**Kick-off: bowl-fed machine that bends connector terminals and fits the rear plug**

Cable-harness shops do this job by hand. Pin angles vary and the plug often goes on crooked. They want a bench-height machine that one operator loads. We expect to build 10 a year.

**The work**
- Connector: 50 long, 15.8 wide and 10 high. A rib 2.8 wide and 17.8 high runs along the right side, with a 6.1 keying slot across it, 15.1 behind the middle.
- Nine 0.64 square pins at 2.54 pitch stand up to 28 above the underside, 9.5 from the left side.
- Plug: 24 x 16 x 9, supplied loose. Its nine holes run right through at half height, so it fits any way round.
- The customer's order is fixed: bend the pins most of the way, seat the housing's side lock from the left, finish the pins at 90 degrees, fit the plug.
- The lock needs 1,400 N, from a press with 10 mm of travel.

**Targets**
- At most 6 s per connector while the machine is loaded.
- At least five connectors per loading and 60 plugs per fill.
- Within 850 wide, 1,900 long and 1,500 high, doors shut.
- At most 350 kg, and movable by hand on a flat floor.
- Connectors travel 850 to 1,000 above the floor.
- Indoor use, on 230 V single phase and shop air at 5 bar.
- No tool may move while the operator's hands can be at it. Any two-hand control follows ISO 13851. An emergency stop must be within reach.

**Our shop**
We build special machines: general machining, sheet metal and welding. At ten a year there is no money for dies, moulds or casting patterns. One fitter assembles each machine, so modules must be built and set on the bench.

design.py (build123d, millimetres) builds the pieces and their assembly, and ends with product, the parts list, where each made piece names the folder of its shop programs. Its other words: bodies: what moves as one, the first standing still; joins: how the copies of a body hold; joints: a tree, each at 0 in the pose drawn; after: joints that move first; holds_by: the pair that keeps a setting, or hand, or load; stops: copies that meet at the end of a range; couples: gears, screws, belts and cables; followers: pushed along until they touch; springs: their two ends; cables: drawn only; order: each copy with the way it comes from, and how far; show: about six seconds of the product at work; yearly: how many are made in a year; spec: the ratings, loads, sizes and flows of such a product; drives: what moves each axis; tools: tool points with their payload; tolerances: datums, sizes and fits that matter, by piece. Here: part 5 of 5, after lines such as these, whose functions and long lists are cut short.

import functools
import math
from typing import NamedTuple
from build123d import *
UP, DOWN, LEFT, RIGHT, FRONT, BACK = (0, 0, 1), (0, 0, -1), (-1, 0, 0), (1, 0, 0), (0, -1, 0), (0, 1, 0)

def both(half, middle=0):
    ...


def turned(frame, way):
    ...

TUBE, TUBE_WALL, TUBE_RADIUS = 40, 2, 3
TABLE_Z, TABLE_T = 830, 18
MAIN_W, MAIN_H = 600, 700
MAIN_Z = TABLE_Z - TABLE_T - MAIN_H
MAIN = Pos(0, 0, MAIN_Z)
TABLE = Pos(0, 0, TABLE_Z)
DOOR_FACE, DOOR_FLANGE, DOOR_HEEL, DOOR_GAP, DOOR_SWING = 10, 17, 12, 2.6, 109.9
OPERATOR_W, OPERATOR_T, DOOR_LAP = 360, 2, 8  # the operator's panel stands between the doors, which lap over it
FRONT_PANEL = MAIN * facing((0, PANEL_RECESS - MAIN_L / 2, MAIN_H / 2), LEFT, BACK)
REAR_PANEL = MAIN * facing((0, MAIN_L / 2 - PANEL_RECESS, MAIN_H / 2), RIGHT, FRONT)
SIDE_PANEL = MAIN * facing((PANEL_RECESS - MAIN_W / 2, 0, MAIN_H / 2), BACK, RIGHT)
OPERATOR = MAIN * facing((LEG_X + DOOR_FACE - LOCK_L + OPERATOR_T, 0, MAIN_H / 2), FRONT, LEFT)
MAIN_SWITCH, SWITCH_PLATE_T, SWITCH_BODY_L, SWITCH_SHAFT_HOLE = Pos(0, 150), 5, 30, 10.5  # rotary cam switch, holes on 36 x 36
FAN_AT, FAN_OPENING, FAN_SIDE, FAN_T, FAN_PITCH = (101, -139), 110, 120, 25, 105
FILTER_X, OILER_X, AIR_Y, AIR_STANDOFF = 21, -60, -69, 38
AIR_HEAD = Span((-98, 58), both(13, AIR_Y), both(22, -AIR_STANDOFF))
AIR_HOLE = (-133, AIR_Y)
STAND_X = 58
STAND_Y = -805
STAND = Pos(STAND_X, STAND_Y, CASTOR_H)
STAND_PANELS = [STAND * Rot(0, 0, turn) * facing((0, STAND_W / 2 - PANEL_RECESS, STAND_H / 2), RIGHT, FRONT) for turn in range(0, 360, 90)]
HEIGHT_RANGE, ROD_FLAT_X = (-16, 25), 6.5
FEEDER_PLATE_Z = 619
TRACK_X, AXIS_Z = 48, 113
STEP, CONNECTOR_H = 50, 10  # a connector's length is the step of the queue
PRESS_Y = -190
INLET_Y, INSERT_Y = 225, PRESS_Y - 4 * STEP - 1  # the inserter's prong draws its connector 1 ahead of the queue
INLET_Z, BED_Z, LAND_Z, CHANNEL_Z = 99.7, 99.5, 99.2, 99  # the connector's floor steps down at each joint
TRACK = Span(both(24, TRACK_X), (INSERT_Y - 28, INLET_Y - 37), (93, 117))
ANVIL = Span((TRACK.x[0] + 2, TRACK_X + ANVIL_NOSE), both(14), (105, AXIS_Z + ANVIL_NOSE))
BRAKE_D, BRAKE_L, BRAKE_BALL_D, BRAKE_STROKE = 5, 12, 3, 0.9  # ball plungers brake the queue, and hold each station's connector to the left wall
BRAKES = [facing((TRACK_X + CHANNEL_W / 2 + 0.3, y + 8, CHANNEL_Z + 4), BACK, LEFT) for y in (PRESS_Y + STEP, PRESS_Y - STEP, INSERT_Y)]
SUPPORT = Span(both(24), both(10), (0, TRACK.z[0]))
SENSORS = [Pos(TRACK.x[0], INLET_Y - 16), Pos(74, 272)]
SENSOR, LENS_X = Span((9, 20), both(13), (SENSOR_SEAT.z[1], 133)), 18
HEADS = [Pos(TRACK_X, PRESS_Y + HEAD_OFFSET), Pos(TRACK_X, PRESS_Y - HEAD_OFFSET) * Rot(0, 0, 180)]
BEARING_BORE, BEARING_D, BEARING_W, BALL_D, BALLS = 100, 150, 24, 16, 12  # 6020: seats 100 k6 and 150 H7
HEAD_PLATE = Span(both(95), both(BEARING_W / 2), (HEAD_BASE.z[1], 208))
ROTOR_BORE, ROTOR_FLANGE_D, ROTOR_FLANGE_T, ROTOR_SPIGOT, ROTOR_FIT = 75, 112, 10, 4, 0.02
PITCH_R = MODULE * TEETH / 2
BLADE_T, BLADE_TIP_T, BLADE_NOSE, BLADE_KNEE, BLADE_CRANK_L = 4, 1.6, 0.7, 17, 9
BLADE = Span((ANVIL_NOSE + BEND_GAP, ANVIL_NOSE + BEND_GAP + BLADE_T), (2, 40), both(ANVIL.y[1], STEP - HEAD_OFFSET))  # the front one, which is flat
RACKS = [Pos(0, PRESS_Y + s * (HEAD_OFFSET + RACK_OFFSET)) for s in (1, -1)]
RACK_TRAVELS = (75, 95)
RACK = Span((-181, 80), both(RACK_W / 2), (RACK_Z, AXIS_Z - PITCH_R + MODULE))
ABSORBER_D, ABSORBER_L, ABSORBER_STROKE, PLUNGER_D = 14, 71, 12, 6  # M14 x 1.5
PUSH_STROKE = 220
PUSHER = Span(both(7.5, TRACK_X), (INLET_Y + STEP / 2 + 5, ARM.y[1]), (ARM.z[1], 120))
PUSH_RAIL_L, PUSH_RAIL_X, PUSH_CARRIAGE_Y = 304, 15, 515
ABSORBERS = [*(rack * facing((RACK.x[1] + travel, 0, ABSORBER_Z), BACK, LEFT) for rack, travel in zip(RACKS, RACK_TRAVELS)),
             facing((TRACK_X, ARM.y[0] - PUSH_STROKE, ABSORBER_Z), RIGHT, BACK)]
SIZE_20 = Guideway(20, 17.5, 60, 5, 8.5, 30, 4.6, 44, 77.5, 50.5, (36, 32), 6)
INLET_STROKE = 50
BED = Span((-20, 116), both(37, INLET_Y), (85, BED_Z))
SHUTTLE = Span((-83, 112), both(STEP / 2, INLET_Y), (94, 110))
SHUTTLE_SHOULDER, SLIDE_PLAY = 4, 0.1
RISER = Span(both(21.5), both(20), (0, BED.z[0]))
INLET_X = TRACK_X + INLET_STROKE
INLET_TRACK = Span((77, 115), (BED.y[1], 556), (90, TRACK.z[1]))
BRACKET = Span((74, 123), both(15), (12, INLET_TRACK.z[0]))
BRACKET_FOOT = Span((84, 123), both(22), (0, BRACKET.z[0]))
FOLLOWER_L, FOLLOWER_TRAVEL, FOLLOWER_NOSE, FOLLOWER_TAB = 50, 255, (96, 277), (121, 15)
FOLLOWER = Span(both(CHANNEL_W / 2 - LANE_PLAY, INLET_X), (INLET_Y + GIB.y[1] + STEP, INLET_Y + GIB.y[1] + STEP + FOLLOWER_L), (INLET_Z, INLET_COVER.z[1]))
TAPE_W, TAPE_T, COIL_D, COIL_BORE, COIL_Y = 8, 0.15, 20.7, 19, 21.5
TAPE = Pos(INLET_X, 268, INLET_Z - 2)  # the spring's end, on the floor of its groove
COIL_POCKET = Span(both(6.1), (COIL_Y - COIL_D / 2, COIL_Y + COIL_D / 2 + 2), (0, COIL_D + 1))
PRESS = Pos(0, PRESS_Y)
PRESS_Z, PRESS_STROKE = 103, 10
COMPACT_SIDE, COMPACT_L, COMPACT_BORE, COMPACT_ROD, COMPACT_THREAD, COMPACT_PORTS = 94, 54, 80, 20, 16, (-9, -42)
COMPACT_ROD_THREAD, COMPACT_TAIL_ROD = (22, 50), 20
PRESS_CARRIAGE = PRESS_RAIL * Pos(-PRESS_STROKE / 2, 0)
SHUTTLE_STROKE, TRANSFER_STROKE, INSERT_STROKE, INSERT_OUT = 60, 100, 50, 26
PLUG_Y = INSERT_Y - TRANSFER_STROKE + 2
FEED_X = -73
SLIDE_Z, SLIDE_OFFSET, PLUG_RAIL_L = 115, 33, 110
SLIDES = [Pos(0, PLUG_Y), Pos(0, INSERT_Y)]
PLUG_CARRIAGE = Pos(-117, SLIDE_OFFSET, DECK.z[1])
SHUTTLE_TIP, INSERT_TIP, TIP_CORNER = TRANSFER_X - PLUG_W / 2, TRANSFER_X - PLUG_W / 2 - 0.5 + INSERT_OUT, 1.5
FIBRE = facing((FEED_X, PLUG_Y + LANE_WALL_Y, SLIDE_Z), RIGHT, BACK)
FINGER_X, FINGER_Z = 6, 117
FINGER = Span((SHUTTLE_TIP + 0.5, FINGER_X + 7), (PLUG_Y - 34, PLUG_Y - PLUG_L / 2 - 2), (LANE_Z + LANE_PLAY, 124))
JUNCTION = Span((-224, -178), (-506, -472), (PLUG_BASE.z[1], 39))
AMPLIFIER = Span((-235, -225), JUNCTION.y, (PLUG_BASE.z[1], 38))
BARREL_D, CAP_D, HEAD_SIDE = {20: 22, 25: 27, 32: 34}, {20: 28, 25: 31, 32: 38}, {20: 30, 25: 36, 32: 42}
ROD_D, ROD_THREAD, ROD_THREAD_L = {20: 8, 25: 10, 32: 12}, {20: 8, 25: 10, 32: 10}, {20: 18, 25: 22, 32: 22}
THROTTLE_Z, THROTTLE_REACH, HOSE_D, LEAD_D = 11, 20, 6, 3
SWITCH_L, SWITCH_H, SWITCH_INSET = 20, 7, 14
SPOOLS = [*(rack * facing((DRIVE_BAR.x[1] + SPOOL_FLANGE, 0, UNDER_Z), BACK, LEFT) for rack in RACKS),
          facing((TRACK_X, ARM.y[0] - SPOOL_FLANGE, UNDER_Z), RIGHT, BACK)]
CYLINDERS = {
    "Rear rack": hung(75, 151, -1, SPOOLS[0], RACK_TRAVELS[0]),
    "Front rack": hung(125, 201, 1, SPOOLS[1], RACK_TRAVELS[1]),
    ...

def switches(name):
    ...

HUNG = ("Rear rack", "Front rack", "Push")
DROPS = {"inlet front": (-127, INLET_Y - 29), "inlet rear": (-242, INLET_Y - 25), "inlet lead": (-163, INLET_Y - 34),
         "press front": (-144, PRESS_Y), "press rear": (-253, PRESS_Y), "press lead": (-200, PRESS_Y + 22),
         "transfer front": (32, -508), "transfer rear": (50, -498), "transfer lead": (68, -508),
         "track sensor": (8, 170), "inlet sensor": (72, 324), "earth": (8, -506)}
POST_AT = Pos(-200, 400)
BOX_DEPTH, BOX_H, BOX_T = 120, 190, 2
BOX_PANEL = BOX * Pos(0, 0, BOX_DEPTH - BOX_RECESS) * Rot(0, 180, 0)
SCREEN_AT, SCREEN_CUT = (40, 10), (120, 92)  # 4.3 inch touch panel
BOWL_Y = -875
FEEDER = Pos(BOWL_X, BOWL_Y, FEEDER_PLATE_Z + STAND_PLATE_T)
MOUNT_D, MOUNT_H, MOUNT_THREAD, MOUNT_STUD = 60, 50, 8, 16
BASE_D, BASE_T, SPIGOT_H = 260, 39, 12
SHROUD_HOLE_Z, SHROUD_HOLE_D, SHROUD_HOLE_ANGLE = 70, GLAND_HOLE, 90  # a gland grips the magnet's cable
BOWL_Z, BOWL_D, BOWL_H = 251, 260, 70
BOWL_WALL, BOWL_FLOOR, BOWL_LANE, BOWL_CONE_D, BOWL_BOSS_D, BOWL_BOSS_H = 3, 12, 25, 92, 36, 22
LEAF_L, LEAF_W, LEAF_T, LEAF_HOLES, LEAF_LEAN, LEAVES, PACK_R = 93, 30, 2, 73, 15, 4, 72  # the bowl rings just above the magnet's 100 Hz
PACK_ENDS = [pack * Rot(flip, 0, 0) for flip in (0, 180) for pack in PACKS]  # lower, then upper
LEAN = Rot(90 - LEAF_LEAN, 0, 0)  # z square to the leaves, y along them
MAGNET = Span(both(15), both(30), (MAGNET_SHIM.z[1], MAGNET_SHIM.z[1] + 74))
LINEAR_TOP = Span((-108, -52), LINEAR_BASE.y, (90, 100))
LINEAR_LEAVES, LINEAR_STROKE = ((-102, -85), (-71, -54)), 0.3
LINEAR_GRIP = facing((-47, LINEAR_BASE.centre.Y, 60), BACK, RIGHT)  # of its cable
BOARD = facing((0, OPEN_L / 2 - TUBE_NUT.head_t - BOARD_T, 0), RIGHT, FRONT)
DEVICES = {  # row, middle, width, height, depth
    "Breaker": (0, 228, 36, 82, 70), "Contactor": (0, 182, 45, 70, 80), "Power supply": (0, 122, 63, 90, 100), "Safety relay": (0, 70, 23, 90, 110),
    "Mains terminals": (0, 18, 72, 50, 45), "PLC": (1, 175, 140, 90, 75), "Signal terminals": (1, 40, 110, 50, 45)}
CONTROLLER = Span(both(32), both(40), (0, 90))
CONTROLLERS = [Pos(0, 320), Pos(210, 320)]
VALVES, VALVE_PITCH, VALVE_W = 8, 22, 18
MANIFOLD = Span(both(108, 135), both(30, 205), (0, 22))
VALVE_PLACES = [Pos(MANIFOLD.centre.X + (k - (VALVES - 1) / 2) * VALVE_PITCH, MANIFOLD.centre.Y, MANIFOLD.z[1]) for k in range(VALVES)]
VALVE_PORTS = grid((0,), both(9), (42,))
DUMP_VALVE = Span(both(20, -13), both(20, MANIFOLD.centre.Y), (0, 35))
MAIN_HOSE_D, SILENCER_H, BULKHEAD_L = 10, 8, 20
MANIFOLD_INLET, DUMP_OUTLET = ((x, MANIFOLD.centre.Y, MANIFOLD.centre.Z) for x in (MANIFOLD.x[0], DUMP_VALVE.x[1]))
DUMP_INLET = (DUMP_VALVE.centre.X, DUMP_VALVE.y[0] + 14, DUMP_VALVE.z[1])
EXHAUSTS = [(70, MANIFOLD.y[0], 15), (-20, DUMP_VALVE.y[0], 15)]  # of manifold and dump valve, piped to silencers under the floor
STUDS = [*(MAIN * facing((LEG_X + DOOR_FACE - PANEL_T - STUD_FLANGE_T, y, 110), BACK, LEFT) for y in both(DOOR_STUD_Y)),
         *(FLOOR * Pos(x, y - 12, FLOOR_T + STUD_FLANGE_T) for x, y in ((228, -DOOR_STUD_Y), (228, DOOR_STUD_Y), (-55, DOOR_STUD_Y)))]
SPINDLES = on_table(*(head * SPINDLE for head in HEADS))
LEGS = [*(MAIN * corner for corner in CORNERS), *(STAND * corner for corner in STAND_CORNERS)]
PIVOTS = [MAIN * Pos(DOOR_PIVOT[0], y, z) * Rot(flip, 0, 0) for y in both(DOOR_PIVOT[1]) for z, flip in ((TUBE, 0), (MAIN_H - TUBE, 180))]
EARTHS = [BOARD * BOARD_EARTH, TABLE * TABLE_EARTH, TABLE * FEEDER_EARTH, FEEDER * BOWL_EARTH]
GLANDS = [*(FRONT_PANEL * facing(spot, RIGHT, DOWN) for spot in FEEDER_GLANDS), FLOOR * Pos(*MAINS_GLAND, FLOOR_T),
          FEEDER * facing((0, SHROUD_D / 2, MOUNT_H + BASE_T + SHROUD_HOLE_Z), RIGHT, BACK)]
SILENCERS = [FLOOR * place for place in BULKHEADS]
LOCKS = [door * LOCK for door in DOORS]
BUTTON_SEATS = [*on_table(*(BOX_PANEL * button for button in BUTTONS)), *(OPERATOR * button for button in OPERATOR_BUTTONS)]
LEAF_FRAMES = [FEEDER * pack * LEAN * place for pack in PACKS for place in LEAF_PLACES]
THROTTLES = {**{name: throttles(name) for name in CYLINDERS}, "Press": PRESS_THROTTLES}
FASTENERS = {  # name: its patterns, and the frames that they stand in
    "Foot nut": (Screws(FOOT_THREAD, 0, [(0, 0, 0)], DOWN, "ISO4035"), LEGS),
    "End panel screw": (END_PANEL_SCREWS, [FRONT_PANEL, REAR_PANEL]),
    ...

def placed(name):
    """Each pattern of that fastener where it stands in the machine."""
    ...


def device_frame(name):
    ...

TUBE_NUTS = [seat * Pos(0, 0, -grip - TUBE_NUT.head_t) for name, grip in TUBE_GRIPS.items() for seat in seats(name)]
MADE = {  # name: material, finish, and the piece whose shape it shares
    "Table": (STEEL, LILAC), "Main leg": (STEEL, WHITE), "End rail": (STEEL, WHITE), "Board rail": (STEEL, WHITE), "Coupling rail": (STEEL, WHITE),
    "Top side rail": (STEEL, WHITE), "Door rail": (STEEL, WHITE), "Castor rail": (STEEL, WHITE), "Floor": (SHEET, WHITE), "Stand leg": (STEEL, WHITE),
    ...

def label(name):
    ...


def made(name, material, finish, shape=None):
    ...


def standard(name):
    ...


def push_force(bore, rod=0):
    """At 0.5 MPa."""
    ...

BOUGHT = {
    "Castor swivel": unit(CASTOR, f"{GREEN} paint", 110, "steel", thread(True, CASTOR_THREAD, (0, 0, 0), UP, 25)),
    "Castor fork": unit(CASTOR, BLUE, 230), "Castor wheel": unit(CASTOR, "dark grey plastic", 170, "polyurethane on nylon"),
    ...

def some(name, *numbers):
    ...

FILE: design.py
def each(*names):
    """All copies of those fasteners; the first copy of any other piece."""
    return [f"{label(name)}-{k + 1}" for name in names for k in range(sum(len(s.spots) for s in placed(name)) if name in FASTENERS else 1)]


def share(k, *names):
    """The copies that stand in a fastener's k-th frame; the k-th copy of any other piece."""
    out = []
    for name in names:
        count = len(each(name)) // len(FASTENERS[name][1]) if name in FASTENERS else 1
        out += some(name, *range((k - 1) * count + 1, k * count + 1))
    return out


def spot(frame, point=(0, 0, 0)):
    return [round(v, 3) for v in (frame * Pos(point)).position]


# ---- Hoses and cables ----
def run(d, finish, corners, bodies=("frame",)):
    """Straight from corner to corner, with bends of 3.3 diameters; the bodies hold the first points in turn, the last one the rest."""
    corners = [Vector(c) for c in corners]
    ways = [(b - a).normalized() for a, b in zip(corners, corners[1:])]
    points = [(corners[0], ways[0])]
    for corner, before, after in zip(corners[1:], ways, ways[1:]):
        reach = 3.3 * d * math.tan(math.radians(before.get_angle(after)) / 2)
        points += [(corner - before * reach, before), (corner + after * reach, after)] * (reach > 0.1)
    points.append((corners[-1], ways[-1]))
    points = [p for k, p in enumerate(points) if k == 0 or (p[0] - points[k - 1][0]).length > 2]
    return {"d": d, "finish": finish, "through": [[bodies[min(k, len(bodies) - 1)], [round(v, 2) for v in p], [round(v, 4) for v in way]] for k, (p, way) in enumerate(points)]}


def up(*points):
    """Points with their heights from the table."""
    return [(x, y, z + TABLE_Z) for x, y, z in points]


def down_to(path, level, trunk_x, end, approach_y):
    """On from the last point: down to its own level, back along the trunk, and square into a socket of the board."""
    x, y, _ = path[-1]
    trunk = [(trunk_x, y + 70, level), (trunk_x, 280, level)] if y < 150 else []
    return [*path, (x, y, level), *trunk, (end[0], approach_y, end[2]), end]


def terminal(name, k, row):
    """The k-th terminal from the left in a device's upper (1) or lower (-1) row."""
    _, _, width, height, depth = DEVICES[name]
    return tuple(spot(device_frame(name), ((k - (width // 9 - 1) / 2) * 8, row * (height / 2 - 7), depth - 15)))


HOSE_WAYS = {  # corners between a throttle and the hole in the table
    ("Shuttle", 1): [(-362, PLUG_Y + 23.5, SLIDE_Z), (-320, -435, SLIDE_Z), (-238, -435, SLIDE_Z), (-238, -435, 0)],
    ("Insert", 1): [(-315, INSERT_Y - 23.5, SLIDE_Z), (-280, -426, SLIDE_Z), (-240, -426, SLIDE_Z), (-240, -426, 0)],
    ("Transfer", 0): [(32, -550, 45), (*DROPS["transfer front"], 45), (*DROPS["transfer front"], 0)],
    ("Transfer", 1): [(29.5, -734, 62), (*DROPS["transfer rear"], 62), (*DROPS["transfer rear"], 0)],
    **{("Press", k): [(*DROPS[drop], PRESS_Z - COMPACT_SIDE / 2 - THROTTLE_Z), (*DROPS[drop], 0)] for k, drop in enumerate(("press front", "press rear"))},
}


def hoses():
    for valve, (name, pair) in enumerate(THROTTLES.items()):
        for k, throttle in enumerate(pair):
            path = [spot(TABLE * throttle, (THROTTLE_REACH - 8, 0, THROTTLE_Z)), *up(*HOSE_WAYS.get((name, k), []))]
            port = spot(BOARD * VALVE_PLACES[valve] * Pos(0, 0, -8), VALVE_PORTS[k])
            yield run(HOSE_D, "blue plastic", down_to(path, 150 + 9 * (2 * valve + k), -90, port, 385))


def switch_face(name, k, along=0):
    c = CYLINDERS[name]
    return Vector(spot(TABLE * switches(name)[k], (BARREL_D[c.bore] / 2 + SWITCH_H - 3 * abs(along), 0, along * SWITCH_L / 2)))


def switch_lead(name, reach=13.5):
    start = switch_face(name, 0)
    return [start, start + Vector(turned(switches(name)[0], RIGHT)) * reach]


def signal_leads():
    sensors = [spot(TABLE * place, (SENSOR.centre.X, end, SENSOR.centre.Z)) for place, end in zip(SENSORS, SENSOR.y)]
    paths = [*(switch_lead(name) for name in (*HUNG, "Inlet")),
             [*switch_lead("Transfer", 44), *up((68, -586, 62), (*DROPS["transfer lead"], 62))],
             up((*DROPS["press lead"], PRESS_Z - COMPACT_SIDE / 2)),
             [sensors[0], *up((sensors[0][0], DROPS["track sensor"][1], SENSOR.centre.Z), (*DROPS["track sensor"], SENSOR.centre.Z))],
             [sensors[1], *up((sensors[1][0], 296, SENSOR.centre.Z), (*DROPS["inlet sensor"], SENSOR.centre.Z))],
             up((-213, JUNCTION.y[1], 33), (-213, -455, 33))]
    for k, path in enumerate(paths):
        path = [tuple(point) for point in path]
        yield run(4 if k == 8 else LEAD_D, "black rubber", down_to(path, 400 + 6 * k, -45, terminal("Signal terminals", k, -1), 420))
    for name in CYLINDERS:
        yield run(LEAD_D, "black rubber", [switch_face(name, 1, 1), switch_face(name, 0, -1)])
    yield run(LEAD_D, "black rubber", [*switch_lead("Shuttle", 24), *up((-221, -446, SLIDE_Z), (-221, -446, 20), (-221, JUNCTION.y[1], 20))])
    yield run(LEAD_D, "black rubber", [*switch_lead("Insert", 10.5), *up((-253, -419.5, 65), (-253, -450, 45), (-221, -456, 32), (-221, JUNCTION.y[1], 32))])
    yield run(LEAD_D, "black rubber", [spot(TABLE * FIBRE, (0, 0, 8)), *up((FEED_X, -434, SLIDE_Z), (-92, -434, 97), (-213, -434, 97), (-213, -434, 45), (-230, -452, 25), (-230, AMPLIFIER.y[1], 25))])
    yield run(LEAD_D, "black rubber", up((-230, -489, AMPLIFIER.z[1]), (-230, -489, 52), (-207, -489, 52), (-207, -489, JUNCTION.z[1])))


def link(a, b, finish, d=2.5, y=395):
    return run(d, finish, [a, (a[0], y, a[2]), (b[0], y, b[2]), b])


def power_cables():
    def controller(k, x, y):
        return tuple(spot(BOARD * CONTROLLERS[k], (x, y, CONTROLLER.z[1])))

    mains, post = spot(GLANDS[2], (0, 0, -8)), spot(TABLE * POST_AT)
    coil, magnet = spot(FEEDER, (0, MAGNET.y[1], MOUNT_H + BASE_T + SHROUD_HOLE_Z)), spot(TABLE * LINEAR_GRIP)
    bowl_gland, linear_gland = spot(GLANDS[0]), spot(GLANDS[1])
    screen, (stop, start, reset, *near) = spot(TABLE * BOX_PANEL, (*SCREEN_AT, 30)), [spot(seat, (0, 0, BOX_T + 42)) for seat in BUTTON_SEATS]
    line, load = (spot(OPERATOR * MAIN_SWITCH, (-12, y, OPERATOR_T + SWITCH_BODY_L)) for y in both(10))
    studs, frame_earth, inputs = [spot(stud, (0, 12, 5)) for stud in STUDS], terminal("Mains terminals", 4, -1), terminal("Safety relay", 0, -1)
    supply, plc, relay = terminal("Mains terminals", 7, 1), terminal("PLC", 0, 1), terminal("Safety relay", 0, 1)
    dump, air_out = spot(BOARD * Pos(0, 0, -8), DUMP_INLET), spot(REAR_PANEL, (AIR_HEAD.x[0] + 8, AIR_Y, -AIR_STANDOFF))
    earth, bond = (spot(place, (0, 16, 3)) for place in EARTHS[1:3])
    table_stud, bowl_stud = (spot(place, (0, 12, 5)) for place in EARTHS[1::2])
    moving = ("feeder plate",) * 3 + ("frame",)
    return [
        run(8, "black rubber", [mains, (*mains[:2], 250), (205, line[1], 450), (205, *line[1:]), line]),
        run(8, "black rubber", [load, (supply[0], *load[1:]), (supply[0], 250, supply[2]), supply]),
        *(link(terminal("Mains terminals", 2 + k, -1), terminal("Breaker", k, 1), colour, y=385 - 4 * k) for k, colour in enumerate(("brown plastic", "blue plastic"))),
        *(link(terminal("Breaker", k, -1), terminal("Mains terminals", k, -1), colour, y=395 - 4 * k) for k, colour in enumerate(("brown plastic", "blue plastic"))),
        *(link(terminal("Mains terminals", k, 1), terminal(name, j, 1), colour, y=395 - 4 * k) for k, (name, j, colour) in enumerate(
            (("Power supply", 0, "brown plastic"), ("Power supply", 1, "blue plastic"), ("Contactor", 0, "brown plastic"), ("Contactor", 1, "blue plastic")))),
        link(terminal("Mains terminals", 5, -1), tuple(spot(EARTHS[0], (0, 12, 5))), "green plastic", y=450),
        run(2.5, "green plastic", [studs[4], (*studs[4][:2], 380), (studs[4][0], 410, frame_earth[2]), (frame_earth[0], 410, frame_earth[2]), frame_earth]),
        *(run(2.5, "green plastic", [studs[k], (265, *studs[k][1:]), (255, studs[k][1], 255), (*studs[k + 2][:2], 255), studs[k + 2]], (f"door {k + 1}", "frame")) for k in range(2)),
        run(2.5, "green plastic", down_to([table_stud, *up((*table_stud[:2], 20), (*DROPS["earth"], 20))], 470, -20, terminal("Mains terminals", 6, -1), 430)),
        run(2.5, "green plastic", [bowl_stud, (*bowl_stud[:2], coil[2]), (coil[0] + 10, coil[1] + 20, coil[2]), (coil[0] + 10, *coil[1:])], ("feeder plate",)),
        run(2.5, "green plastic", [bond, (bond[0], -574, bond[2]), (bond[0], -574, TABLE_Z - 30), (earth[0], -574, TABLE_Z - 30), (earth[0], -574, earth[2]), earth], moving),
        *(link(terminal("Contactor", k, -1), controller(k, -18, -25), "black rubber", 5, 380) for k in range(2)),
        *(link(terminal("Power supply", k, -1), terminal("PLC", 8 + k, 1), colour) for k, colour in enumerate(("red plastic", "black plastic"))),
        link(terminal("Power supply", 3, -1), terminal("Safety relay", 1, -1), "red plastic"),
        link(terminal("Safety relay", 1, 1), terminal("Contactor", 4, 1), "red plastic", y=375),
        link(terminal("Safety relay", 0, -1), tuple(spot(BOARD, (DUMP_VALVE.centre.X, DUMP_VALVE.y[1] + 20, 31))), "black rubber", 4),
        link(terminal("Safety relay", 1, -1), terminal("PLC", 5, 1), "grey rubber", 4, 380),
        link(terminal("Signal terminals", 9, -1), tuple(spot(BOARD, (DUMP_VALVE.centre.X, DUMP_VALVE.y[1] - 6, DUMP_VALVE.z[1]))), "black rubber", LEAD_D, 400),
        link(terminal("Signal terminals", 10, 1), terminal("PLC", 3, 1), "grey rubber", 6, 410),
        link(terminal("PLC", 12, -1), tuple(spot(BOARD, (MANIFOLD.x[1] - 7, MANIFOLD.centre.Y, MANIFOLD.z[1]))), "grey rubber", 6, 400),
        *(link(terminal("PLC", 2 + 8 * k, -1), controller(k, 22, 30), "grey rubber", 3, 405) for k in range(2)),
        run(3, "black rubber", [(FAN_AT[0] - FAN_SIDE / 2, 540, 323), (-60, 540, 323), (-60, 450, 323), (-60, 450, 443), (terminal("Signal terminals", 0, 1)[0], 450, 443), terminal("Signal terminals", 0, 1)]),
        run(6, "grey rubber", [screen, (-238, *screen[1:]), (-238, post[1] - 8, TABLE_Z + 360), (post[0], post[1] - 8, TABLE_Z + 332), (post[0], post[1] - 8, 660), (plc[0], 360, 500), (plc[0], 380, plc[2]), plc]),
        *(run(4, "yellow rubber", [button, (x, *button[1:]), (x, 430, TABLE_Z + 335), (post[0] + dx, post[1] + 8, TABLE_Z + 330), (post[0] + dx, post[1] + 8, relay[2]),
                                   (relay[0], 380, relay[2]), relay]) for button, x, dx in ((stop, -240, -4), (reset, -232, 4))),
        run(3, "grey rubber", [start, (-232, *start[1:]), (-232, screen[1] + 40, start[2]), (screen[0], screen[1] + 40, screen[2] - 10)]),
        *(run(4, "yellow rubber", [button, (185 - 6 * k, *button[1:]), (185 - 6 * k, button[1], inputs[2]), (inputs[0], 330, inputs[2]), inputs]) for k, button in enumerate(near)),
        run(6, "black rubber", [coil, (coil[0], BOWL_Y + 150, coil[2]), (coil[0], -680, bowl_gland[2] - 15), (coil[0], -630, bowl_gland[2]), (coil[0], -480, bowl_gland[2]),
                                (180, -400, 300), (180, 300, 295), (controller(0, 18, -25)[0], 380, 295), controller(0, 18, -25)], moving),
        run(6, "black rubber", [magnet, (linear_gland[0], *magnet[1:]), (linear_gland[0], magnet[1], linear_gland[2]), (linear_gland[0], -470, linear_gland[2]),
                                (195, -390, 300), (195, 300, 295), (controller(1, 18, -25)[0], 380, 295), controller(1, 18, -25)], moving),
        run(MAIN_HOSE_D, "blue plastic", [air_out, (AIR_HOLE[0], *air_out[1:]), (AIR_HOLE[0], 440, air_out[2]), (dump[0], 440, dump[2]), dump]),
        run(MAIN_HOSE_D, "blue plastic", [spot(BOARD * Pos(-8, 0), DUMP_OUTLET), spot(BOARD * Pos(8, 0), MANIFOLD_INLET)]),
        *(run(MAIN_HOSE_D, "black plastic", [spot(BOARD * Pos(0, 8), port), spot(silencer, (0, 0, BULKHEAD_L - 8))]) for port, silencer in zip(EXHAUSTS, SILENCERS)),
    ]


# ---- Order of assembly ----
def put(names, way=UP, travel=300, **more):
    return {"put": names, "from": list(way), "travel": travel, **more}


def path(names, *moves, **more):
    return {"put": names, "path": [list(move) for move in moves], **more}


def group(name, *steps):
    return {"group": name, "steps": list(steps)}


def drive(name, *frames, out=3, then=None):
    """A step for each way that these screws go in; then: a further move, out from behind a flange."""
    ways, k = {}, 0
    for s in placed(name):
        for _ in s.spots:
            k += 1
            if not frames or any(f"{label(name)}-{k}" in share(frame, name) for frame in frames):
                ways.setdefault(s.way, []).append(f"{label(name)}-{k}")
    travel = (placed(name)[0].length or 25) + out
    return [path(names, Vector(way) * travel, then) if then else put(names, way, travel) for way, names in ways.items()]


def panel_steps(name, screws, k, frame):
    return [put([name], turned(frame, DOWN), 60), *drive(screws, k, then=Vector(turned(frame, UP)) * 60)]


def rail_steps(name, k, covered, aside):
    """The carriage is pushed aside for the screw that it covers."""
    screws = share(k, f"{name} rail screw")
    return [put(share(k, f"{name} rail", f"{name} carriage")), put([s for j, s in enumerate(screws, 1) if j != covered], UP, 40),
            put([screws[covered - 1]], UP, 40, aside={f"{name} carriage-{k}": aside})]


def fitted_cylinder(name, *more):
    """A cylinder with its switches and throttles, built on the bench."""
    c, k = CYLINDERS[name], list(CYLINDERS).index(name)
    j = [n for n in CYLINDERS if CYLINDERS[n].bore == c.bore].index(name)
    side = turned(c.frame, (c.side, 0, 0))
    return group(f"{name} cylinder", {"put": each(f"{name} cylinder", f"{name} rod")}, put(some(f"Reed switch {c.bore}", 2 * j + 1, 2 * j + 2), side, 30),
                 put(some("Throttle", 2 * k + 1, 2 * k + 2), side, 30), *more)


def head_steps(k):
    gear = turned(HEADS[k - 1], BACK)
    tool, clips = tuple(-v for v in gear), range(6 * k - 5, 6 * k + 1)
    return group(f"head {k}", {"put": share(k, "Head plate")}, put(share(k, "Bearing outer ring", "Bearing inner ring"), gear, 40),
                 put(some("Bearing clip", *clips[:3]), gear, 20), put(some("Bearing clip", *clips[3:]), tool, 20), *drive("Clip screw", *clips),
                 put(share(k, "Rotor"), tool, 50), put(share(k, "Gear dowel"), gear, 20), put(share(k, "Ring gear"), gear, 30), *drive("Gear screw", k),
                 put(each(("Blade holder", "Front holder")[k - 1]), tool, 30), *drive("Holder screw", k), put(each(("Rear blade", "Front blade")[k - 1]), tool, 40), *drive("Blade screw", k),
                 put(share(k, "Head plate dowel"), DOWN, 20), put(share(k, "Head base"), DOWN, 30), *drive("Head plate screw", k),
                 group(f"rack {k}", {"put": share(k, "Rack guide")}, put(share(k, "Rack"), UP, 40), put(share(k, "Drive bar"), LEFT, 20), *drive("Drive bar screw", k)),
                 put([f"@rack {k}"], gear, 60), put(share(k, "Rack keeper"), gear, 30), *drive("Guide screw", k))


def wheels(*numbers):
    return [put(some("Foot plug", *numbers), DOWN, 20), put(some("Top plug", *numbers), UP, 20), put(some("Castor bush", *numbers), DOWN, 50)]


def feet(*numbers):
    steps = [put(some("Castor spacer", *numbers), DOWN, 20)] if numbers[0] == 1 else []
    for k in numbers:
        steps += [put(share(k, "Castor swivel", "Castor fork", "Castor wheel"), DOWN, 40),
                  group(f"foot {k}", {"put": share(k, "Levelling foot")}, put(share(k, "Foot nut"), UP, 40)), put([f"@foot {k}"], DOWN, 40)]
    return steps


def spring_pack(k):
    lower, upper = turned(PACK_ENDS[k] * LEAN, DOWN), turned(PACK_ENDS[k + 3] * LEAN, DOWN)
    return [*(put(some("Leaf spring", LEAVES * k + j), lower, 14) for j in range(LEAVES, 0, -1)), put(some("Spring clamp", k + 1), lower, 14), *drive("Spring screw", k + 1),
            put(some("Spring block", k + 4), lower, 14), put(some("Spring clamp", k + 4), upper, 14), *drive("Spring screw", k + 4)]


def door_steps(k):
    return [group(f"door {k}", {"put": some("Door", k)}, put(some("Door pull", k), RIGHT, 20), *drive("Pull screw", k), *stud_steps(k, LEFT),
                  put(share(k, "Lock barrel", "Lock plug"), RIGHT, 30), put(some("Lock barrel nut", k), LEFT, 30)),
            put([f"@door {k}"], RIGHT, 60), path(some("Lock cam", k), (-60, 0, 0), (0, 0, 400)),
            path(some("Pivot screw", 2 * k - 1), (0, 0, 18), (0, 200 * (3 - 2 * k), 0), (-45, 0, 0)), path(some("Pivot screw", 2 * k), (0, 0, -18), (0, 50 * (3 - 2 * k), 0), (-45, 0, 0))]


def tube_of(nut):
    """The tube that a rivet nut is set in."""
    for k, leg_place in enumerate(LEGS):
        if math.dist(spot(nut)[:2], spot(leg_place)[:2]) < TUBE:
            return f"{('Main leg', 'Stand leg')[k // 4]}-{k % 4 + 1}"
    return "Door rail-1" if nut.position.Z > MAIN_Z + MAIN_H / 2 else "Board rail-1"


def nut_steps(in_stand):
    """Each comes in through the side of the frame; those of the board's rail, from above."""
    ways, middle = {}, (STAND if in_stand else MAIN).position
    for k, nut in enumerate(TUBE_NUTS, 1):
        way, (x, y, _) = turned(nut, UP), nut.position - middle
        out = UP if tube_of(nut) == "Board rail-1" else (0, math.copysign(1, y), 0) if way[0] else (math.copysign(1, x), 0, 0)
        if tube_of(nut).startswith("Stand") == in_stand:
            ways.setdefault((way, out), []).append(f"Tube rivet nut-{k}")
    return [path(names, Vector(way) * 15, Vector(out) * 60) for (way, out), names in ways.items()]


def earth_steps(k, way):
    return [put(some("Earth terminal", k), way, 30), put(some("Earth lock washer", k), way, 30), *drive("Earth screw", k)]


def stud_steps(k, way):
    return [put(some("Earth stud", k), way, 30), *(put(some(name, len(EARTHS) + k), way, 30) for name in ("Earth terminal", "Earth lock washer")), *drive("Earth nut", k)]


def door_body(k):
    return [*share(k, "Door", "Door pull", "Pull screw", "Lock barrel", "Lock barrel nut", "Earth stud", "Earth nut"), *share(len(EARTHS) + k, "Earth terminal", "Earth lock washer")]


def lock_body(k):
    return share(k, "Lock plug", "Lock cam")


TABLE_GROMMETS = some("Table grommet", *range(1, len(DROPS) + 1))
CABINET_ORDER = [
    {"put": each("Dock rail")}, put(some("Main leg", 1), LEFT, 50), put(some("Main leg", 2), RIGHT, 50), put(each("End rail"), UP, 50),
    put([*some("Castor rail", 1, 2), *each("Top side rail", "Door rail")], BACK, 50), put(each("Floor"), DOWN, 50), put(some("Main leg", 3, 4), BACK, 50),
    put(each("Board rail", "Coupling rail"), BACK, 50), put(each("Operator panel"), RIGHT, 50), *wheels(1, 2, 3, 4), *(step for k in (3, 4, 5) for step in stud_steps(k, UP)), *feet(1, 2, 3, 4),
    put(some("Pivot rivet nut", 1, 3), UP, 20), put(some("Pivot rivet nut", 2, 4), DOWN, 20), *nut_steps(False),
    put(some("Cable gland", 3), UP, 20), put(some("Gland nut", 3), DOWN, 20),
    group("rear panel", {"put": each("Rear panel")}, put(each("Hose grommet"), BACK, 20), put(each("Fan"), FRONT, 40), *drive("Fan screw"), put(each("Fan filter"), BACK, 20),
          put(each("Air unit", "Filter bowl", "Oiler bowl"), BACK, 30), put(each("Pressure gauge"), BACK, 30), *drive("Air unit screw"), *drive("Air unit nut")),
    *panel_steps("Front panel-1", "End panel screw", 1, FRONT_PANEL), *panel_steps("@rear panel", "End panel screw", 2, REAR_PANEL),
    put(some("Cable gland", 1, 2), FRONT, 20), put(some("Gland nut", 1, 2), BACK, 60),
    group("board", {"put": each("Mounting board")}, put(some("DIN rail", 1, 2), FRONT, 30), *drive("DIN rail screw"), put(each(*DEVICES), FRONT, 120),
          put(some("Feeder controller", 1, 2), FRONT, 120), *drive("Controller screw"), put([*each("Valve manifold"), *some("Solenoid valve", *range(1, VALVES + 1))], FRONT, 120),
          *drive("Manifold screw"), put(each("Dump valve"), FRONT, 120), *drive("Dump valve screw"), *earth_steps(1, FRONT), put(each("Drip roof"), UP, 30), *drive("Roof screw")),
    path(["@board"], (0, -30, 0), (-50, 0, 0), (0, 0, 720)),
    path(some("Board screw", 1, 2), (0, -20, 0), (60, 0, 0)), path(some("Board screw", 3, 4), (0, -200, 0), (0, 0, 720)),
    put(some("Exhaust silencer", 1, 2), DOWN, 30), path(some("Gland nut", 5, 6), (0, 0, 25), (0, -200, 0), (0, 0, 720)),
    put([*some("Emergency stop button", 2), *some("Two-hand button", 1, 2), *each("Switch handle")], RIGHT, 60), put([*some("Contact block", 4, 5, 6), *each("Main switch")], LEFT, 30), *drive("Switch screw", out=30),
    *panel_steps("Side panel-1", "Side panel screw", 1, SIDE_PANEL), put(some("Door catch", 1, 2), RIGHT, 60), *drive("Catch screw"), put(some("Pivot washer", 1, 2), RIGHT, 60),
    *door_steps(1), *door_steps(2),
]
TABLE_ORDER = [  # on trestles
    {"put": each("Table")}, put(TABLE_GROMMETS, UP, 30), *earth_steps(2, UP),
    put(each("Support dowel", "Riser dowel", "Bracket dowel", "Press riser dowel"), UP, 20), put(some("Track support", 1, 2, 3, 4)), *drive("Support screw"), put(each("Head base dowel"), UP, 20),
    head_steps(1), put(["@head 1"]), head_steps(2), put(["@head 2"]), *drive("Head base screw"),
    group("track", {"put": each("Track")}, put(some("Anvil", 1, 2), UP, 30), *drive("Anvil screw"), *(put(share(k, "Ball plunger", "Plunger ball"), RIGHT, 30) for k in (1, 2, 3))),
    put(["@track"], FRONT, 700), put(each("Track dowel"), UP, 40), *drive("Track screw"), put(each("Long cover"), FRONT, 700), *drive("Long cover screw"), put(each("Chute"), FRONT, 50), *drive("Chute screw"),
    put(some("Stop bracket", 1, 2, 3)), *drive("Stop bracket screw"),
    *(put(share(k, "Shock absorber", "Absorber plunger"), way, 110) for k, way in ((1, RIGHT), (2, RIGHT), (3, BACK))), *drive("Absorber nut", out=5),
    *(step for k, name in enumerate(HUNG, 1) for step in (
        fitted_cylinder(name, *drive("Coupling nut", k, out=-50), put(some("Rack coupling", k) if k < 3 else each("Push coupling"), turned(SPOOLS[k - 1], UP), 20)),
        put([f"@{name} cylinder"], DOWN, 120), *drive("Hung cylinder screw", k))),
    put(each("Long guard")), *drive("Long guard screw"), put(some("Short guard", 1, 2)), *drive("Short guard screw"),

    put(each("Press riser")), *drive("Press riser screw"), *rail_steps("Press", 1, 1, [PRESS_STROKE, 0, 0]),
    group("press", {"put": each("Press plate")}, put(each("Press cylinder", "Press rod"), LEFT, 70), *drive("Press cylinder screw"), put(some("Throttle", 15, 16), DOWN, 30),
          put(each("Ram nut"), RIGHT, 30), put(each("Ram coupling"), RIGHT, 30),
          put(some("Press cheek", 1), FRONT, 30), put(some("Press cheek", 2), BACK, 30), *drive("Press plate screw")),
    put(["@press"]), *drive("Cheek screw"), put(each("Ram")), *drive("Ram screw"), put(each("Punch")), *drive("Punch screw"),

    *rail_steps("Push", 1, 5, [0, -42, 0]),
    group("push arm", {"put": each("Carriage plate")}, put(each("Push arm"), RIGHT, 20), *drive("Arm screw")), put(["@push arm"]), *drive("Push carriage screw"),
    put(some("Bed riser", 1, 2)), *drive("Riser screw"), put(each("Bed dowel"), UP, 20), put(each("Shuttle bed")), *drive("Bed screw"),
    put(each("Stand spacer")), put(each("Cylinder stand")), *drive("Cylinder stand screw"),
    group("shuttle", {"put": each("Inlet shuttle")}, put(each("Shuttle link"), LEFT, 20), put(some("Link screw", 1, 2), LEFT, 30)),
    fitted_cylinder("Inlet", put(each("Link nut"), RIGHT, 30), put(["@shuttle"], RIGHT, 30)), put(["@Inlet cylinder"]), *drive("Inlet cylinder screw"),
    put(some("Gib", 1, 2, 3)), *drive("Gib screw"), put(each("Pusher")), *drive("Pusher screw"),
    put(some("Bracket foot", 1, 2)), put(some("Inlet bracket", 1, 2)), *drive("Bracket screw"), put(each("Inlet track dowel"), UP, 20), put(each("Inlet track")), *drive("Inlet track screw"),
    put(each("Follower spring")), *drive("Tape screw", out=25), put(each("Follower")), *drive("Follower screw", out=15), put(each("Inlet cover")), *drive("Inlet cover screw"),
    put(each("Short cover")), *drive("Short cover screw"), put(some("Sensor seat", 1, 2)), put(some("Photo sensor", 1, 2)), *drive("Sensor screw"),

    put(each("Plug base")), *drive("Plug base screw"), put(each("Adjuster lug", "Adjuster block", "Junction box", "Fibre amplifier")),
    *drive("Lug screw"), *drive("Adjuster screw"), *drive("Junction box screw"), *drive("Amplifier screw"), *drive("Pull bolt"), *drive("Push bolt"),
    put(some("Deck post", 1, 2, 3, 4)), put(each("Deck")), *drive("Deck screw"), put(each("Lane plate dowel"), UP, 20),
    *rail_steps("Plug", 1, 3, [-16, 0, 0]), *rail_steps("Plug", 2, 2, [26, 0, 0]),
    group("lane plate", {"put": each("Lane plate")}, put(each("Fibre head"), BACK, 20)), put(["@lane plate"]), *drive("Lane plate screw"),
    put(each("Plug guide dowel"), UP, 20), put(each("Plug guide")), *drive("Plug guide screw"), put(some("Cylinder seat", 1, 2)),
    *(step for k, name, slide in ((1, "Shuttle", "Plug shuttle"), (2, "Insert", "Plug inserter")) for step in (
        fitted_cylinder(name, put(share(k, "Joint nut"), RIGHT, 30), put(share(k, "Floating joint"), RIGHT, 30), put(each(slide), RIGHT, 30)), put([f"@{name} cylinder"]))),
    *drive("Seat screw"), *drive("Slider screw"), put(each("Transfer seat")), *drive("Transfer seat screw"),
    fitted_cylinder("Transfer", put(each("Finger nut"), BACK, 30), put(each("Transfer pusher"), BACK, 30)), put(["@Transfer cylinder"]), *drive("Transfer cylinder screw"),

    put(each("Foot flange")), *drive("Flange screw", 1), put(each("Post")), *drive("Post set screw", 1),
    group("box panel", {"put": each("Box panel")}, *drive("Clinch nut"),
          put(each("Touch panel", "Emergency stop button", "Start button", "Reset button"), RIGHT, 40), put(some("Contact block", 1, 2, 3), LEFT, 30)),
    group("control box", {"put": each("Control box")}, put(each("Top flange"), DOWN, 30), *drive("Flange screw", 2), *drive("Box nut"), put(["@box panel"], RIGHT, 120), *drive("Box panel screw")),
    put(["@control box"], UP, 40), *drive("Post set screw", 2),
]
FEEDER_ORDER = [
    group("bowl feeder", {"put": each("Feeder base")}, put(some("Spring block", 1, 2, 3), UP, 50), *drive("Lower block screw"), put(some("Rubber mount", 1, 2, 3), DOWN, 30), *earth_steps(4, UP),
          *(step for k in range(3) for step in spring_pack(k)), put(each("Magnet stand"), UP, 150), put(each("Magnet shim"), UP, 150),
          put(each("Magnet", "Armature"), UP, 150), *drive("Magnet screw", out=80),
          group("drive cover", {"put": each("Drive cover")}, put(some("Cable gland", 4), BACK, 20), put(some("Gland nut", 4), FRONT, 20)), put(["@drive cover"], UP, 200), *drive("Shroud screw"),
          put(each("Top plate"), UP, 60), *drive("Upper block screw"), *drive("Armature screw"),
          put(each("Bowl dowel"), UP, 20), put(each("Bowl"), UP, 30), *drive("Bowl bolt"), put(each("Wiper"), UP, 40), *drive("Wiper screw", out=30)),
    group("feeders", {"put": each("Feeder plate")}, put(["@bowl feeder"], UP, 30), *drive("Mount screw"), put(some("Shelf rod", 1, 2, 3, 4), UP, 50), put(each("Shelf")), put(each("Linear plate")),
          *drive("Shelf set screw", out=12), *earth_steps(3, UP),
          put(each("Linear feeder base", "Linear feeder top")), *drive("Linear feeder screw"), put(each("Rail seat")), *drive("Rail seat screw"),
          put(each("Feed rail")), put(each("Feed cover")), *drive("Feed rail screw")),
    group("stand", {"put": some("Stand rail", 2)}, put(some("Stand leg", 1), LEFT, 50), put(some("Stand leg", 2), RIGHT, 50), put(some("Stand rail", 6), UP, 50),
          put([*some("Stand castor rail", 1, 2), *some("Stand rail", 3, 5)], BACK, 50), put(some("Stand leg", 3, 4), BACK, 50), put(some("Stand rail", 1, 4), BACK, 50),
          put(some("Dock boss", 1, 2), BACK, 20), *wheels(5, 6, 7, 8), *feet(5, 6, 7, 8), *nut_steps(True),
          *(step for k, frame in enumerate(STAND_PANELS, 1) for step in panel_steps(f"Stand panel-{k}", "Stand panel screw", k, frame)),
          group("stand top", {"put": each("Stand top")}, put(some("Height rod", 1, 2, 3, 4), UP, 30), *drive("Height rod nut")), put(["@stand top"], UP, 30), *drive("Stand top screw")),
]
ORDER = [*CABINET_ORDER, *FEEDER_ORDER, put(["@stand"], FRONT, 300),
         *(path([name], (0, 100, 0), (0, 0, 720)) for k in (1, 2) for name in share(k, "Dock washer", "Dock screw")),
         group("table", *TABLE_ORDER), path(["@table"], (0, 0, 0.6), (0, -20, 0), (0, 0, 200)),
         path(some("Table screw", 1), (0, 0, 35), (-150, 0, 0)), put(some("Table screw", 2, 3, 4), UP, 60),
         path(["@feeders"], (0, 0, 55), (0, -600, 0)), *drive("Height set screw", out=45), put(each("Tray"), FRONT, 200)]

# ---- Motion ----
RACK_RATIO = math.radians(PITCH_R)  # mm a degree
HEAD_SWINGS = [round(travel / RACK_RATIO, 2) for travel in RACK_TRAVELS]


def slide(name, moves, at, axis, limits, on="frame", **more):
    return {"name": name, "type": "slide", "on": on, "moves": moves, "at": spot(TABLE, at), "axis": list(axis), "range": list(limits), **more}


def air_drive(joint, name, speed):
    c = CYLINDERS[name]
    return {"joint": joint, "by": each(f"{name} cylinder", f"{name} rod"), "rated": push_force(c.bore, ROD_D[c.bore]), "peak": push_force(c.bore), "speed": speed, "brake": False}


def head_body(k, *tool):
    return [*share(k, "Rotor", "Bearing inner ring", "Ring gear", "Gear screw", "Gear dowel", "Holder screw", "Blade screw"), *each(*tool)]

def rack_body(k, rod):
    return [*share(k, "Rack", "Drive bar", "Drive bar screw", "Rack coupling", "Coupling nut"), *each(rod)]


def slider_body(k, *names):
    return [*share(k, "Plug carriage", "Slider screw", "Floating joint", "Joint nut"), *each(*names)]


def welds(legs, rails):
    return [[f"{legs}-{k}", rail, "weld"] for rail, ends in rails.items() for k in ends]


def heights(span, seat, *faces):
    """Those faces lie within 0.04 over the piece's seat."""
    return {"general": "ISO 2768-mK", "datums": [spot(span.seat.inverse(), (*seat, span.z[0]))], "features": [{"at": spot(span.seat.inverse(), face), "place": 0.04} for face in faces]}


product = {
    "name": "Bowl-fed connector terminal bending and assembly machine",
    "yearly": 10,
    "pieces": {**{label(name): made(name, *entry) for name, entry in MADE.items()}, **BOUGHT, **{label(name): standard(name) for name in FASTENERS}},
    "bodies": {
        # Castors, levelling feet, the plug module's adjuster and the two plates on the shelf rods move when the machine is set up; they have no joints
        "frame": each("Table"),
        "inlet shuttle": [*each("Inlet shuttle", "Shuttle link", "Link nut", "Inlet rod"), *some("Link screw", 1, 2)],
        "follower": each("Follower", "Follower screw"),
        **{f"brake ball {k}": some("Plunger ball", k) for k in (1, 2, 3)},
        "pusher": [*each("Pusher", "Push arm", "Carriage plate", "Push carriage", "Push coupling", "Push rod", "Pusher screw", "Arm screw", "Push carriage screw"), *share(3, "Coupling nut")],
        "rear head": head_body(1, "Blade holder", "Rear blade"), "rear rack": rack_body(1, "Rear rack rod"),
        "front head": head_body(2, "Front holder", "Front blade"), "front rack": rack_body(2, "Front rack rod"),
        "ram": each("Ram", "Ram coupling", "Punch", "Press carriage", "Press rod", "Ram screw", "Ram nut", "Punch screw"),
        "plug shuttle": slider_body(1, "Plug shuttle", "Shuttle rod"), "plug inserter": slider_body(2, "Plug inserter", "Insert rod"),
        "plug transfer": each("Transfer pusher", "Transfer rod", "Finger nut"),
        **{f"plunger {k}": some("Absorber plunger", k) for k in (1, 2, 3)},
        **{f"door {k}": door_body(k) for k in (1, 2)}, **{f"lock {k}": lock_body(k) for k in (1, 2)},
        "feeder plate": [*each("Feeder plate", "Height set screw", "Shelf", "Linear plate", "Shelf set screw", "Linear feeder base", "Linear feeder screw", "Mount screw", "Feeder base",
                               "Magnet stand", "Magnet shim", "Magnet", "Magnet screw", "Drive cover", "Shroud screw"), *share(4, "Cable gland", "Gland nut"),
                         *(name for k in (3, 4) for name in share(k, "Earth terminal", "Earth lock washer", "Earth screw")),
                         *some("Shelf rod", 1, 2, 3, 4), *some("Leaf spring", *range(1, len(LEAF_FRAMES) + 1)),
                         *(name for k in (1, 2, 3) for name in share(k, "Rubber mount", "Spring block", "Spring clamp", "Spring screw", "Lower block screw"))],
        "bowl": [*each("Bowl", "Wiper", "Wiper screw", "Top plate", "Armature", "Armature screw", "Bowl bolt", "Bowl dowel", "Upper block screw"),
                 *(name for k in (4, 5, 6) for name in share(k, "Spring block", "Spring clamp", "Spring screw"))],
        "feed rail": each("Linear feeder top", "Rail seat", "Feed rail", "Feed cover", "Rail seat screw", "Feed rail screw"),
    },
    "joins": [
        *welds("Main leg", {"Dock rail-1": (1, 2), "End rail-1": (1, 2), "Board rail-1": (3, 4), "Coupling rail-1": (3, 4), "Top side rail-1": (1, 4), "Door rail-1": (2, 3),
                            "Castor rail-1": (1, 4), "Castor rail-2": (2, 3)}),
        *welds("Stand leg", {"Stand castor rail-1": (2, 3), "Stand castor rail-2": (1, 4), "Stand rail-1": (3, 4), "Stand rail-2": (1, 2), "Stand rail-3": (2, 3),
                             "Stand rail-4": (3, 4), "Stand rail-5": (1, 4), "Stand rail-6": (1, 2)}),
        *(["Floor-1", rail, "weld"] for rail in ("Dock rail-1", "Board rail-1", "Castor rail-1", "Castor rail-2")),
        *(["Operator panel-1", rail, "weld"] for rail in ("Castor rail-2", "Door rail-1")),
        *([f"Dock boss-{k}", "Stand rail-1", "weld"] for k in (1, 2)),
        *([f"Earth stud-{k}", sheet, "weld"] for k, sheet in enumerate(("Door-1", "Door-2", "Floor-1", "Floor-1", "Floor-1"), 1)),
        *([f"{plug}-{k + 1}", f"{('Main leg', 'Stand leg')[k // 4]}-{k % 4 + 1}", "weld"] for plug in ("Foot plug", "Top plug") for k in range(8)),
        *([f"Castor bush-{k + 1}", ("Castor rail-1", "Castor rail-2", "Stand castor rail-2", "Stand castor rail-1")[k // 2], "weld"] for k in range(8)),
        *([f"Bearing inner ring-{k}", f"Rotor-{k}", "press"] for k in (1, 2)),
        *([f"{name}-1", f"DIN rail-{row + 1}", "snap"] for name, (row, *_) in DEVICES.items()),
        *([f"Reed switch {bore}-{2 * j + k}", f"{name} cylinder-1", "snap"] for bore in BARREL_D for j, name in enumerate(n for n in CYLINDERS if CYLINDERS[n].bore == bore) for k in (1, 2)),
        ["Touch panel-1", "Box panel-1", "snap"],
        ["Bowl dowel-1", "Top plate-1", "press"], ["Track dowel-1", "Track support-1", "press"], ["Track dowel-2", "Track support-4", "press"],  # m6 pins in H7 holes: a light drive fit
        *([f"Pivot rivet nut-{k}", rail, "crimp"] for k, rail in enumerate(("Castor rail-2", "Door rail-1") * 2, 1)),
        *([f"Tube rivet nut-{k}", tube_of(nut), "crimp"] for k, nut in enumerate(TUBE_NUTS, 1)),
        *([nut, "Box panel-1", "press"] for nut in each("Clinch nut")),
        *([grommet, "Table-1", "press"] for grommet in TABLE_GROMMETS),
        ["Fan filter-1", "Rear panel-1", "magnet"],
        ["Tray-1", "Table-1", "rests"],
    ],
    "joints": [
        slide("inlet", "inlet shuttle", SHUTTLE.centre, RIGHT, (0, INLET_STROKE)),
        slide("push", "pusher", (PUSH_RAIL_X, PUSH_CARRIAGE_Y, SIZE_20.rail_h), FRONT, (0, PUSH_STROKE)),
        *(joint for k, name in enumerate(("rear", "front")) for joint in (
            slide(f"{name} rack", f"{name} rack", spot(RACKS[k], (TRACK_X, 0, RACK.centre.Z)), RIGHT, (0, RACK_TRAVELS[k])),
            {"name": f"{name} head", "type": "hinge", "on": "frame", "moves": f"{name} head", "at": spot(SPINDLES[k]), "axis": list(FRONT), "range": [0, HEAD_SWINGS[k]]})),
        slide("press", "ram", spot(PRESS * PRESS_CARRIAGE), RIGHT, (0, PRESS_STROKE)),
        slide("plug shuttle", "plug shuttle", spot(SLIDES[0] * PLUG_CARRIAGE), RIGHT, (-SHUTTLE_STROKE, 0)),
        slide("plug transfer", "plug transfer", (FINGER_X, FINGER.y[0], FINGER_Z), BACK, (0, TRANSFER_STROKE)),
        slide("plug insert", "plug inserter", spot(SLIDES[1] * PLUG_CARRIAGE), RIGHT, (-INSERT_OUT, INSERT_STROKE - INSERT_OUT)),
        *(slide(f"absorber {k}", f"plunger {k}", spot(place), turned(place, DOWN), (0, ABSORBER_STROKE)) for k, place in enumerate(ABSORBERS, 1)),
        slide("follower", "follower", FOLLOWER.centre, BACK, (0, FOLLOWER_TRAVEL)),
        *(slide(f"brake {k}", f"brake ball {k}", spot(place), RIGHT, (0, BRAKE_STROKE), holds_by="load") for k, place in enumerate(BRAKES, 1)),
        *({"name": f"lock {k}", "type": "hinge", "on": f"door {k}", "moves": f"lock {k}", "at": spot(place), "axis": list(RIGHT), "range": [0, 90], "holds_by": "hand"}
          for k, place in enumerate(LOCKS, 1)),
        # A magnetic catch holds each door shut while it is locked or unlocked; open, it is left to the hand
        *({"name": f"door {k}", "type": "hinge", "on": "frame", "moves": f"door {k}", "at": spot(PIVOTS[2 * k - 2]), "axis": list(way), "range": [0, DOOR_SWING], "holds_by": "hand",
           "after": {f"lock {k}": 90}}
          for k, way in ((1, DOWN), (2, UP))),
        slide("feeder height", "feeder plate", (STAND_X, STAND_Y, FEEDER_PLATE_Z - TABLE_Z), UP, HEIGHT_RANGE, holds_by=some("Height set screw") + some("Height rod")),
        # The bowl twists and lifts on its leaning leaves, and the feed rail swings on the linear feeder's
        {"name": "bowl", "type": "hinge", "on": "feeder plate", "moves": "bowl", "at": spot(FEEDER, (0, 0, BOWL_Z)), "axis": list(DOWN), "range": [-0.2, 0.2]},
        slide("linear feeder", "feed rail", LINEAR_TOP.centre, BACK, both(LINEAR_STROKE), on="feeder plate"),
    ],
    "stops": [{"joint": f"{name} rack", "at": RACK_TRAVELS[k], "between": share(k + 1, "Rack", "Shock absorber")} for k, name in enumerate(("rear", "front"))]
    + [{"joint": "follower", "at": end, "between": each("Follower screw", "Inlet track")} for end in (0, FOLLOWER_TRAVEL)]
    + [{"joint": "feeder height", "at": HEIGHT_RANGE[1], "between": some("Height set screw") + some("Height rod")}],
    "springs": [{"copy": f"Leaf spring-{k}", "from": ["feeder plate", spot(leaf, (0, -LEAF_L / 2, LEAF_T / 2))], "to": ["bowl", spot(leaf, (0, LEAF_L / 2, LEAF_T / 2))]}
                for k, leaf in enumerate(LEAF_FRAMES, 1)]
    + [{"copy": "Follower spring-1", "from": ["frame", spot(TABLE * TAPE)], "to": ["follower", spot(TABLE * TAPE, (0, COIL_POCKET.y[0], COIL_D / 2))]}],
    "couples": [{"follows": f"{name} head", "drive": f"{name} rack", "ratio": round(1 / RACK_RATIO, 5), "between": share(k, "Ring gear", "Rack")} for k, name in enumerate(("rear", "front"), 1)],
    "followers": [{"joint": f"absorber {k}", "between": [f"Absorber plunger-{k}", pusher], "toward": -1} for k, pusher in enumerate(("Rack-1", "Rack-2", "Push arm-1"), 1)],
    "drives": [
        air_drive("inlet", "Inlet", 150), air_drive("push", "Push", 300), air_drive("rear rack", "Rear rack", 200), air_drive("front rack", "Front rack", 200),
        {"joint": "press", "by": each("Press cylinder", "Press rod"), "rated": push_force(COMPACT_BORE, COMPACT_ROD), "peak": push_force(COMPACT_BORE, COMPACT_TAIL_ROD), "speed": 80, "brake": False},
        air_drive("plug shuttle", "Shuttle", 200), air_drive("plug transfer", "Transfer", 250), air_drive("plug insert", "Insert", 150),
        {"joint": "bowl", "by": each("Magnet", "Armature"), "rated": 5, "peak": 11, "speed": 125, "brake": False},
        {"joint": "linear feeder", "by": each("Linear feeder base", "Linear feeder top"), "rated": 30, "peak": 60, "speed": 190, "brake": False},
    ],
    "tools": [{"on": "Pusher-1", "at": spot(TABLE, (TRACK_X, PUSHER.y[0], 108)), "payload_kg": 0.1},
              {"on": "Rear blade-1", "at": spot(SPINDLES[0], (-BLADE.x[0], BLADE.y[0] + BLADE_NOSE, BLADE.centre.Z)), "payload_kg": 0.01},
              {"on": "Plug inserter-1", "at": spot(TABLE, (INSERT_TIP, INSERT_Y, SLIDE_Z)), "payload_kg": 0.01},
              {"on": "Bowl-1", "at": spot(FEEDER, (0, 0, BOWL_Z + BOWL_BOSS_H)), "payload_kg": 2}],
    # Supply: 230 V 50 Hz, 1.5 A, through the floor gland to the main switch, then to the mains terminals and the 6 A breaker. Cord and air line end at the gland and the air unit
    # Earth: a wire each to the board, the table and a stud in the frame's floor, a strap from the floor to each door and from the table to the linear feeder,
    # and the magnet cable's third core to the bowl feeder's base. Panels and stand are bonded by their screws, on bare seats.
    # 230 V, 0.7 A, through the contactor: the two feeder controllers, and from each a cable to the bowl's magnet (120 VA) and the linear feeder (20 VA).
    # 24 V, 4 A, from the power supply: PLC 0.3 A, touch panel 0.2 A, fan 0.13 A, safety relay 0.1 A, nine valve coils 0.8 A, sensors 0.2 A.
    # Air, 5 bar: filter-regulator, lubricator, soft-start and dump valve, manifold; one 5/2 valve and two 6 mm hoses to each cylinder's throttles. All exhaust leaves under the floor.
    # PLC outputs: the manifold's multicore cable, and a run lead to each feeder controller. PLC inputs: sixteen reed switches, two photo sensors, the fibre amplifier and
    # the pressure switch, by their leads and the junction box to the signal terminals; the safety relay's two states; start by the touch panel's cable, down the post.
    # Both stop buttons (two channels), the two-hand buttons and reset go to the safety relay. A stop drops the contactor, the dump valve and the 24 V of the valve outputs
    # until reset is pressed; the PLC then waits for full pressure and for start. The valve outputs have their 24 V only while both two-hand buttons are held.
    "cables": [*hoses(), *signal_leads(), *power_cables()],
    "order": ORDER,
    # Pusher and inlet shuttle cross each other's way, as do the plug slides; the PLC moves one only when the reed switches report the other clear.
    "show": [
        {"move": {"inlet": INLET_STROKE, "plug shuttle": -SHUTTLE_STROKE, "plug insert": -INSERT_OUT, "bowl": 0.2, "linear feeder": LINEAR_STROKE}, "seconds": 0.5},
        {"move": {"inlet": 0, "plug shuttle": 0, "bowl": -0.2, "linear feeder": -LINEAR_STROKE}, "seconds": 0.5},
        {"move": {"push": PUSH_STROKE, "plug transfer": TRANSFER_STROKE, "bowl": 0.2, "linear feeder": LINEAR_STROKE}, "seconds": 1.2},
        {"move": {"rear rack": RACK_TRAVELS[0], "front rack": RACK_TRAVELS[1], "press": PRESS_STROKE, "plug insert": INSERT_STROKE - INSERT_OUT, "bowl": -0.2}, "seconds": 1.2},
        {"move": {"rear rack": 0, "front rack": 0, "press": 0, "plug insert": -INSERT_OUT, "bowl": 0.2, "linear feeder": -LINEAR_STROKE}, "seconds": 1.2},
        {"move": {"push": 0, "plug transfer": 0, "bowl": 0, "linear feeder": 0}, "seconds": 1.2},
        {"move": {"plug insert": 0}, "seconds": 0.3},
    ],
    "tolerances": {
        "Head plate": {"general": "ISO 2768-mK", "datums": [[20, 0, 0], [85, BEARING_W / 2, 20]],
                       "features": [{"at": [0, 0, AXIS_Z - HEAD_PLATE.z[0]], "d": BEARING_D, "size": "H7", "position": 0.05, "ra": 0.8}]},
        "Rotor": {"general": "ISO 2768-mK", "datums": [[ROTOR_FLANGE_D / 2 - 3, 0, -BEARING_W / 2], [(BEARING_BORE + ROTOR_FIT) / 2, 0, 0]],
                  "features": [{"at": [(BEARING_BORE + ROTOR_FIT) / 2, 0, 0], "size": [-0.017, 0.005], "ra": 0.8}]},  # 100 k6
        "Bracket foot": heights(BRACKET_FOOT, (90, 18), (90, 18, BRACKET_FOOT.z[1])),
        "Inlet bracket": heights(BRACKET, (90, 12), (78, 0, BRACKET.z[1])),
        "Inlet track": heights(INLET_TRACK, (92, 400), (92, 400, INLET_Z)),
        "Bed riser": heights(RISER, (0, 7), (0, 7, RISER.z[1])),
        "Shuttle bed": heights(BED, (TRACK_X, INLET_Y), (TRACK_X, INLET_Y, SHUTTLE.z[0]), (TRACK_X, BED.y[0] + 5, LAND_Z), (INLET_X, BED.y[1] - 5, BED_Z)),
        "Inlet shuttle": heights(SHUTTLE, (TRACK_X, INLET_Y), (TRACK_X, INLET_Y, BED_Z - SLIDE_PLAY)),
        "Track support": heights(SUPPORT, (0, 7), (0, 7, SUPPORT.z[1])),
        "Track": heights(TRACK, (TRACK_X, 0), (TRACK_X, 0, CHANNEL_Z), (ANVIL.x[0] + 6, PRESS_Y + STEP, ANVIL.z[0])),
    },
    "spec": {"grams": 280000, "size": [748, None, 1324], "volts": 230, "watts": 300,
             "work": [{"drive": "press", "by": "fluid", "out": "press", "travel": PRESS_STROKE, "newtons": 1400, "rated": push_force(COMPACT_BORE, COMPACT_TAIL_ROD)}],
             "loads": [{"on": "Punch-1", "newtons": push_force(COMPACT_BORE, COMPACT_TAIL_ROD), "way": list(LEFT)},
                       {"on": "Pusher-1", "newtons": push_force(32, ROD_D[32]), "way": list(BACK)},
                       {"joint": "front head", "newton_metres": round(push_force(32, ROD_D[32]) * PITCH_R / 1000, 1)}]},
}
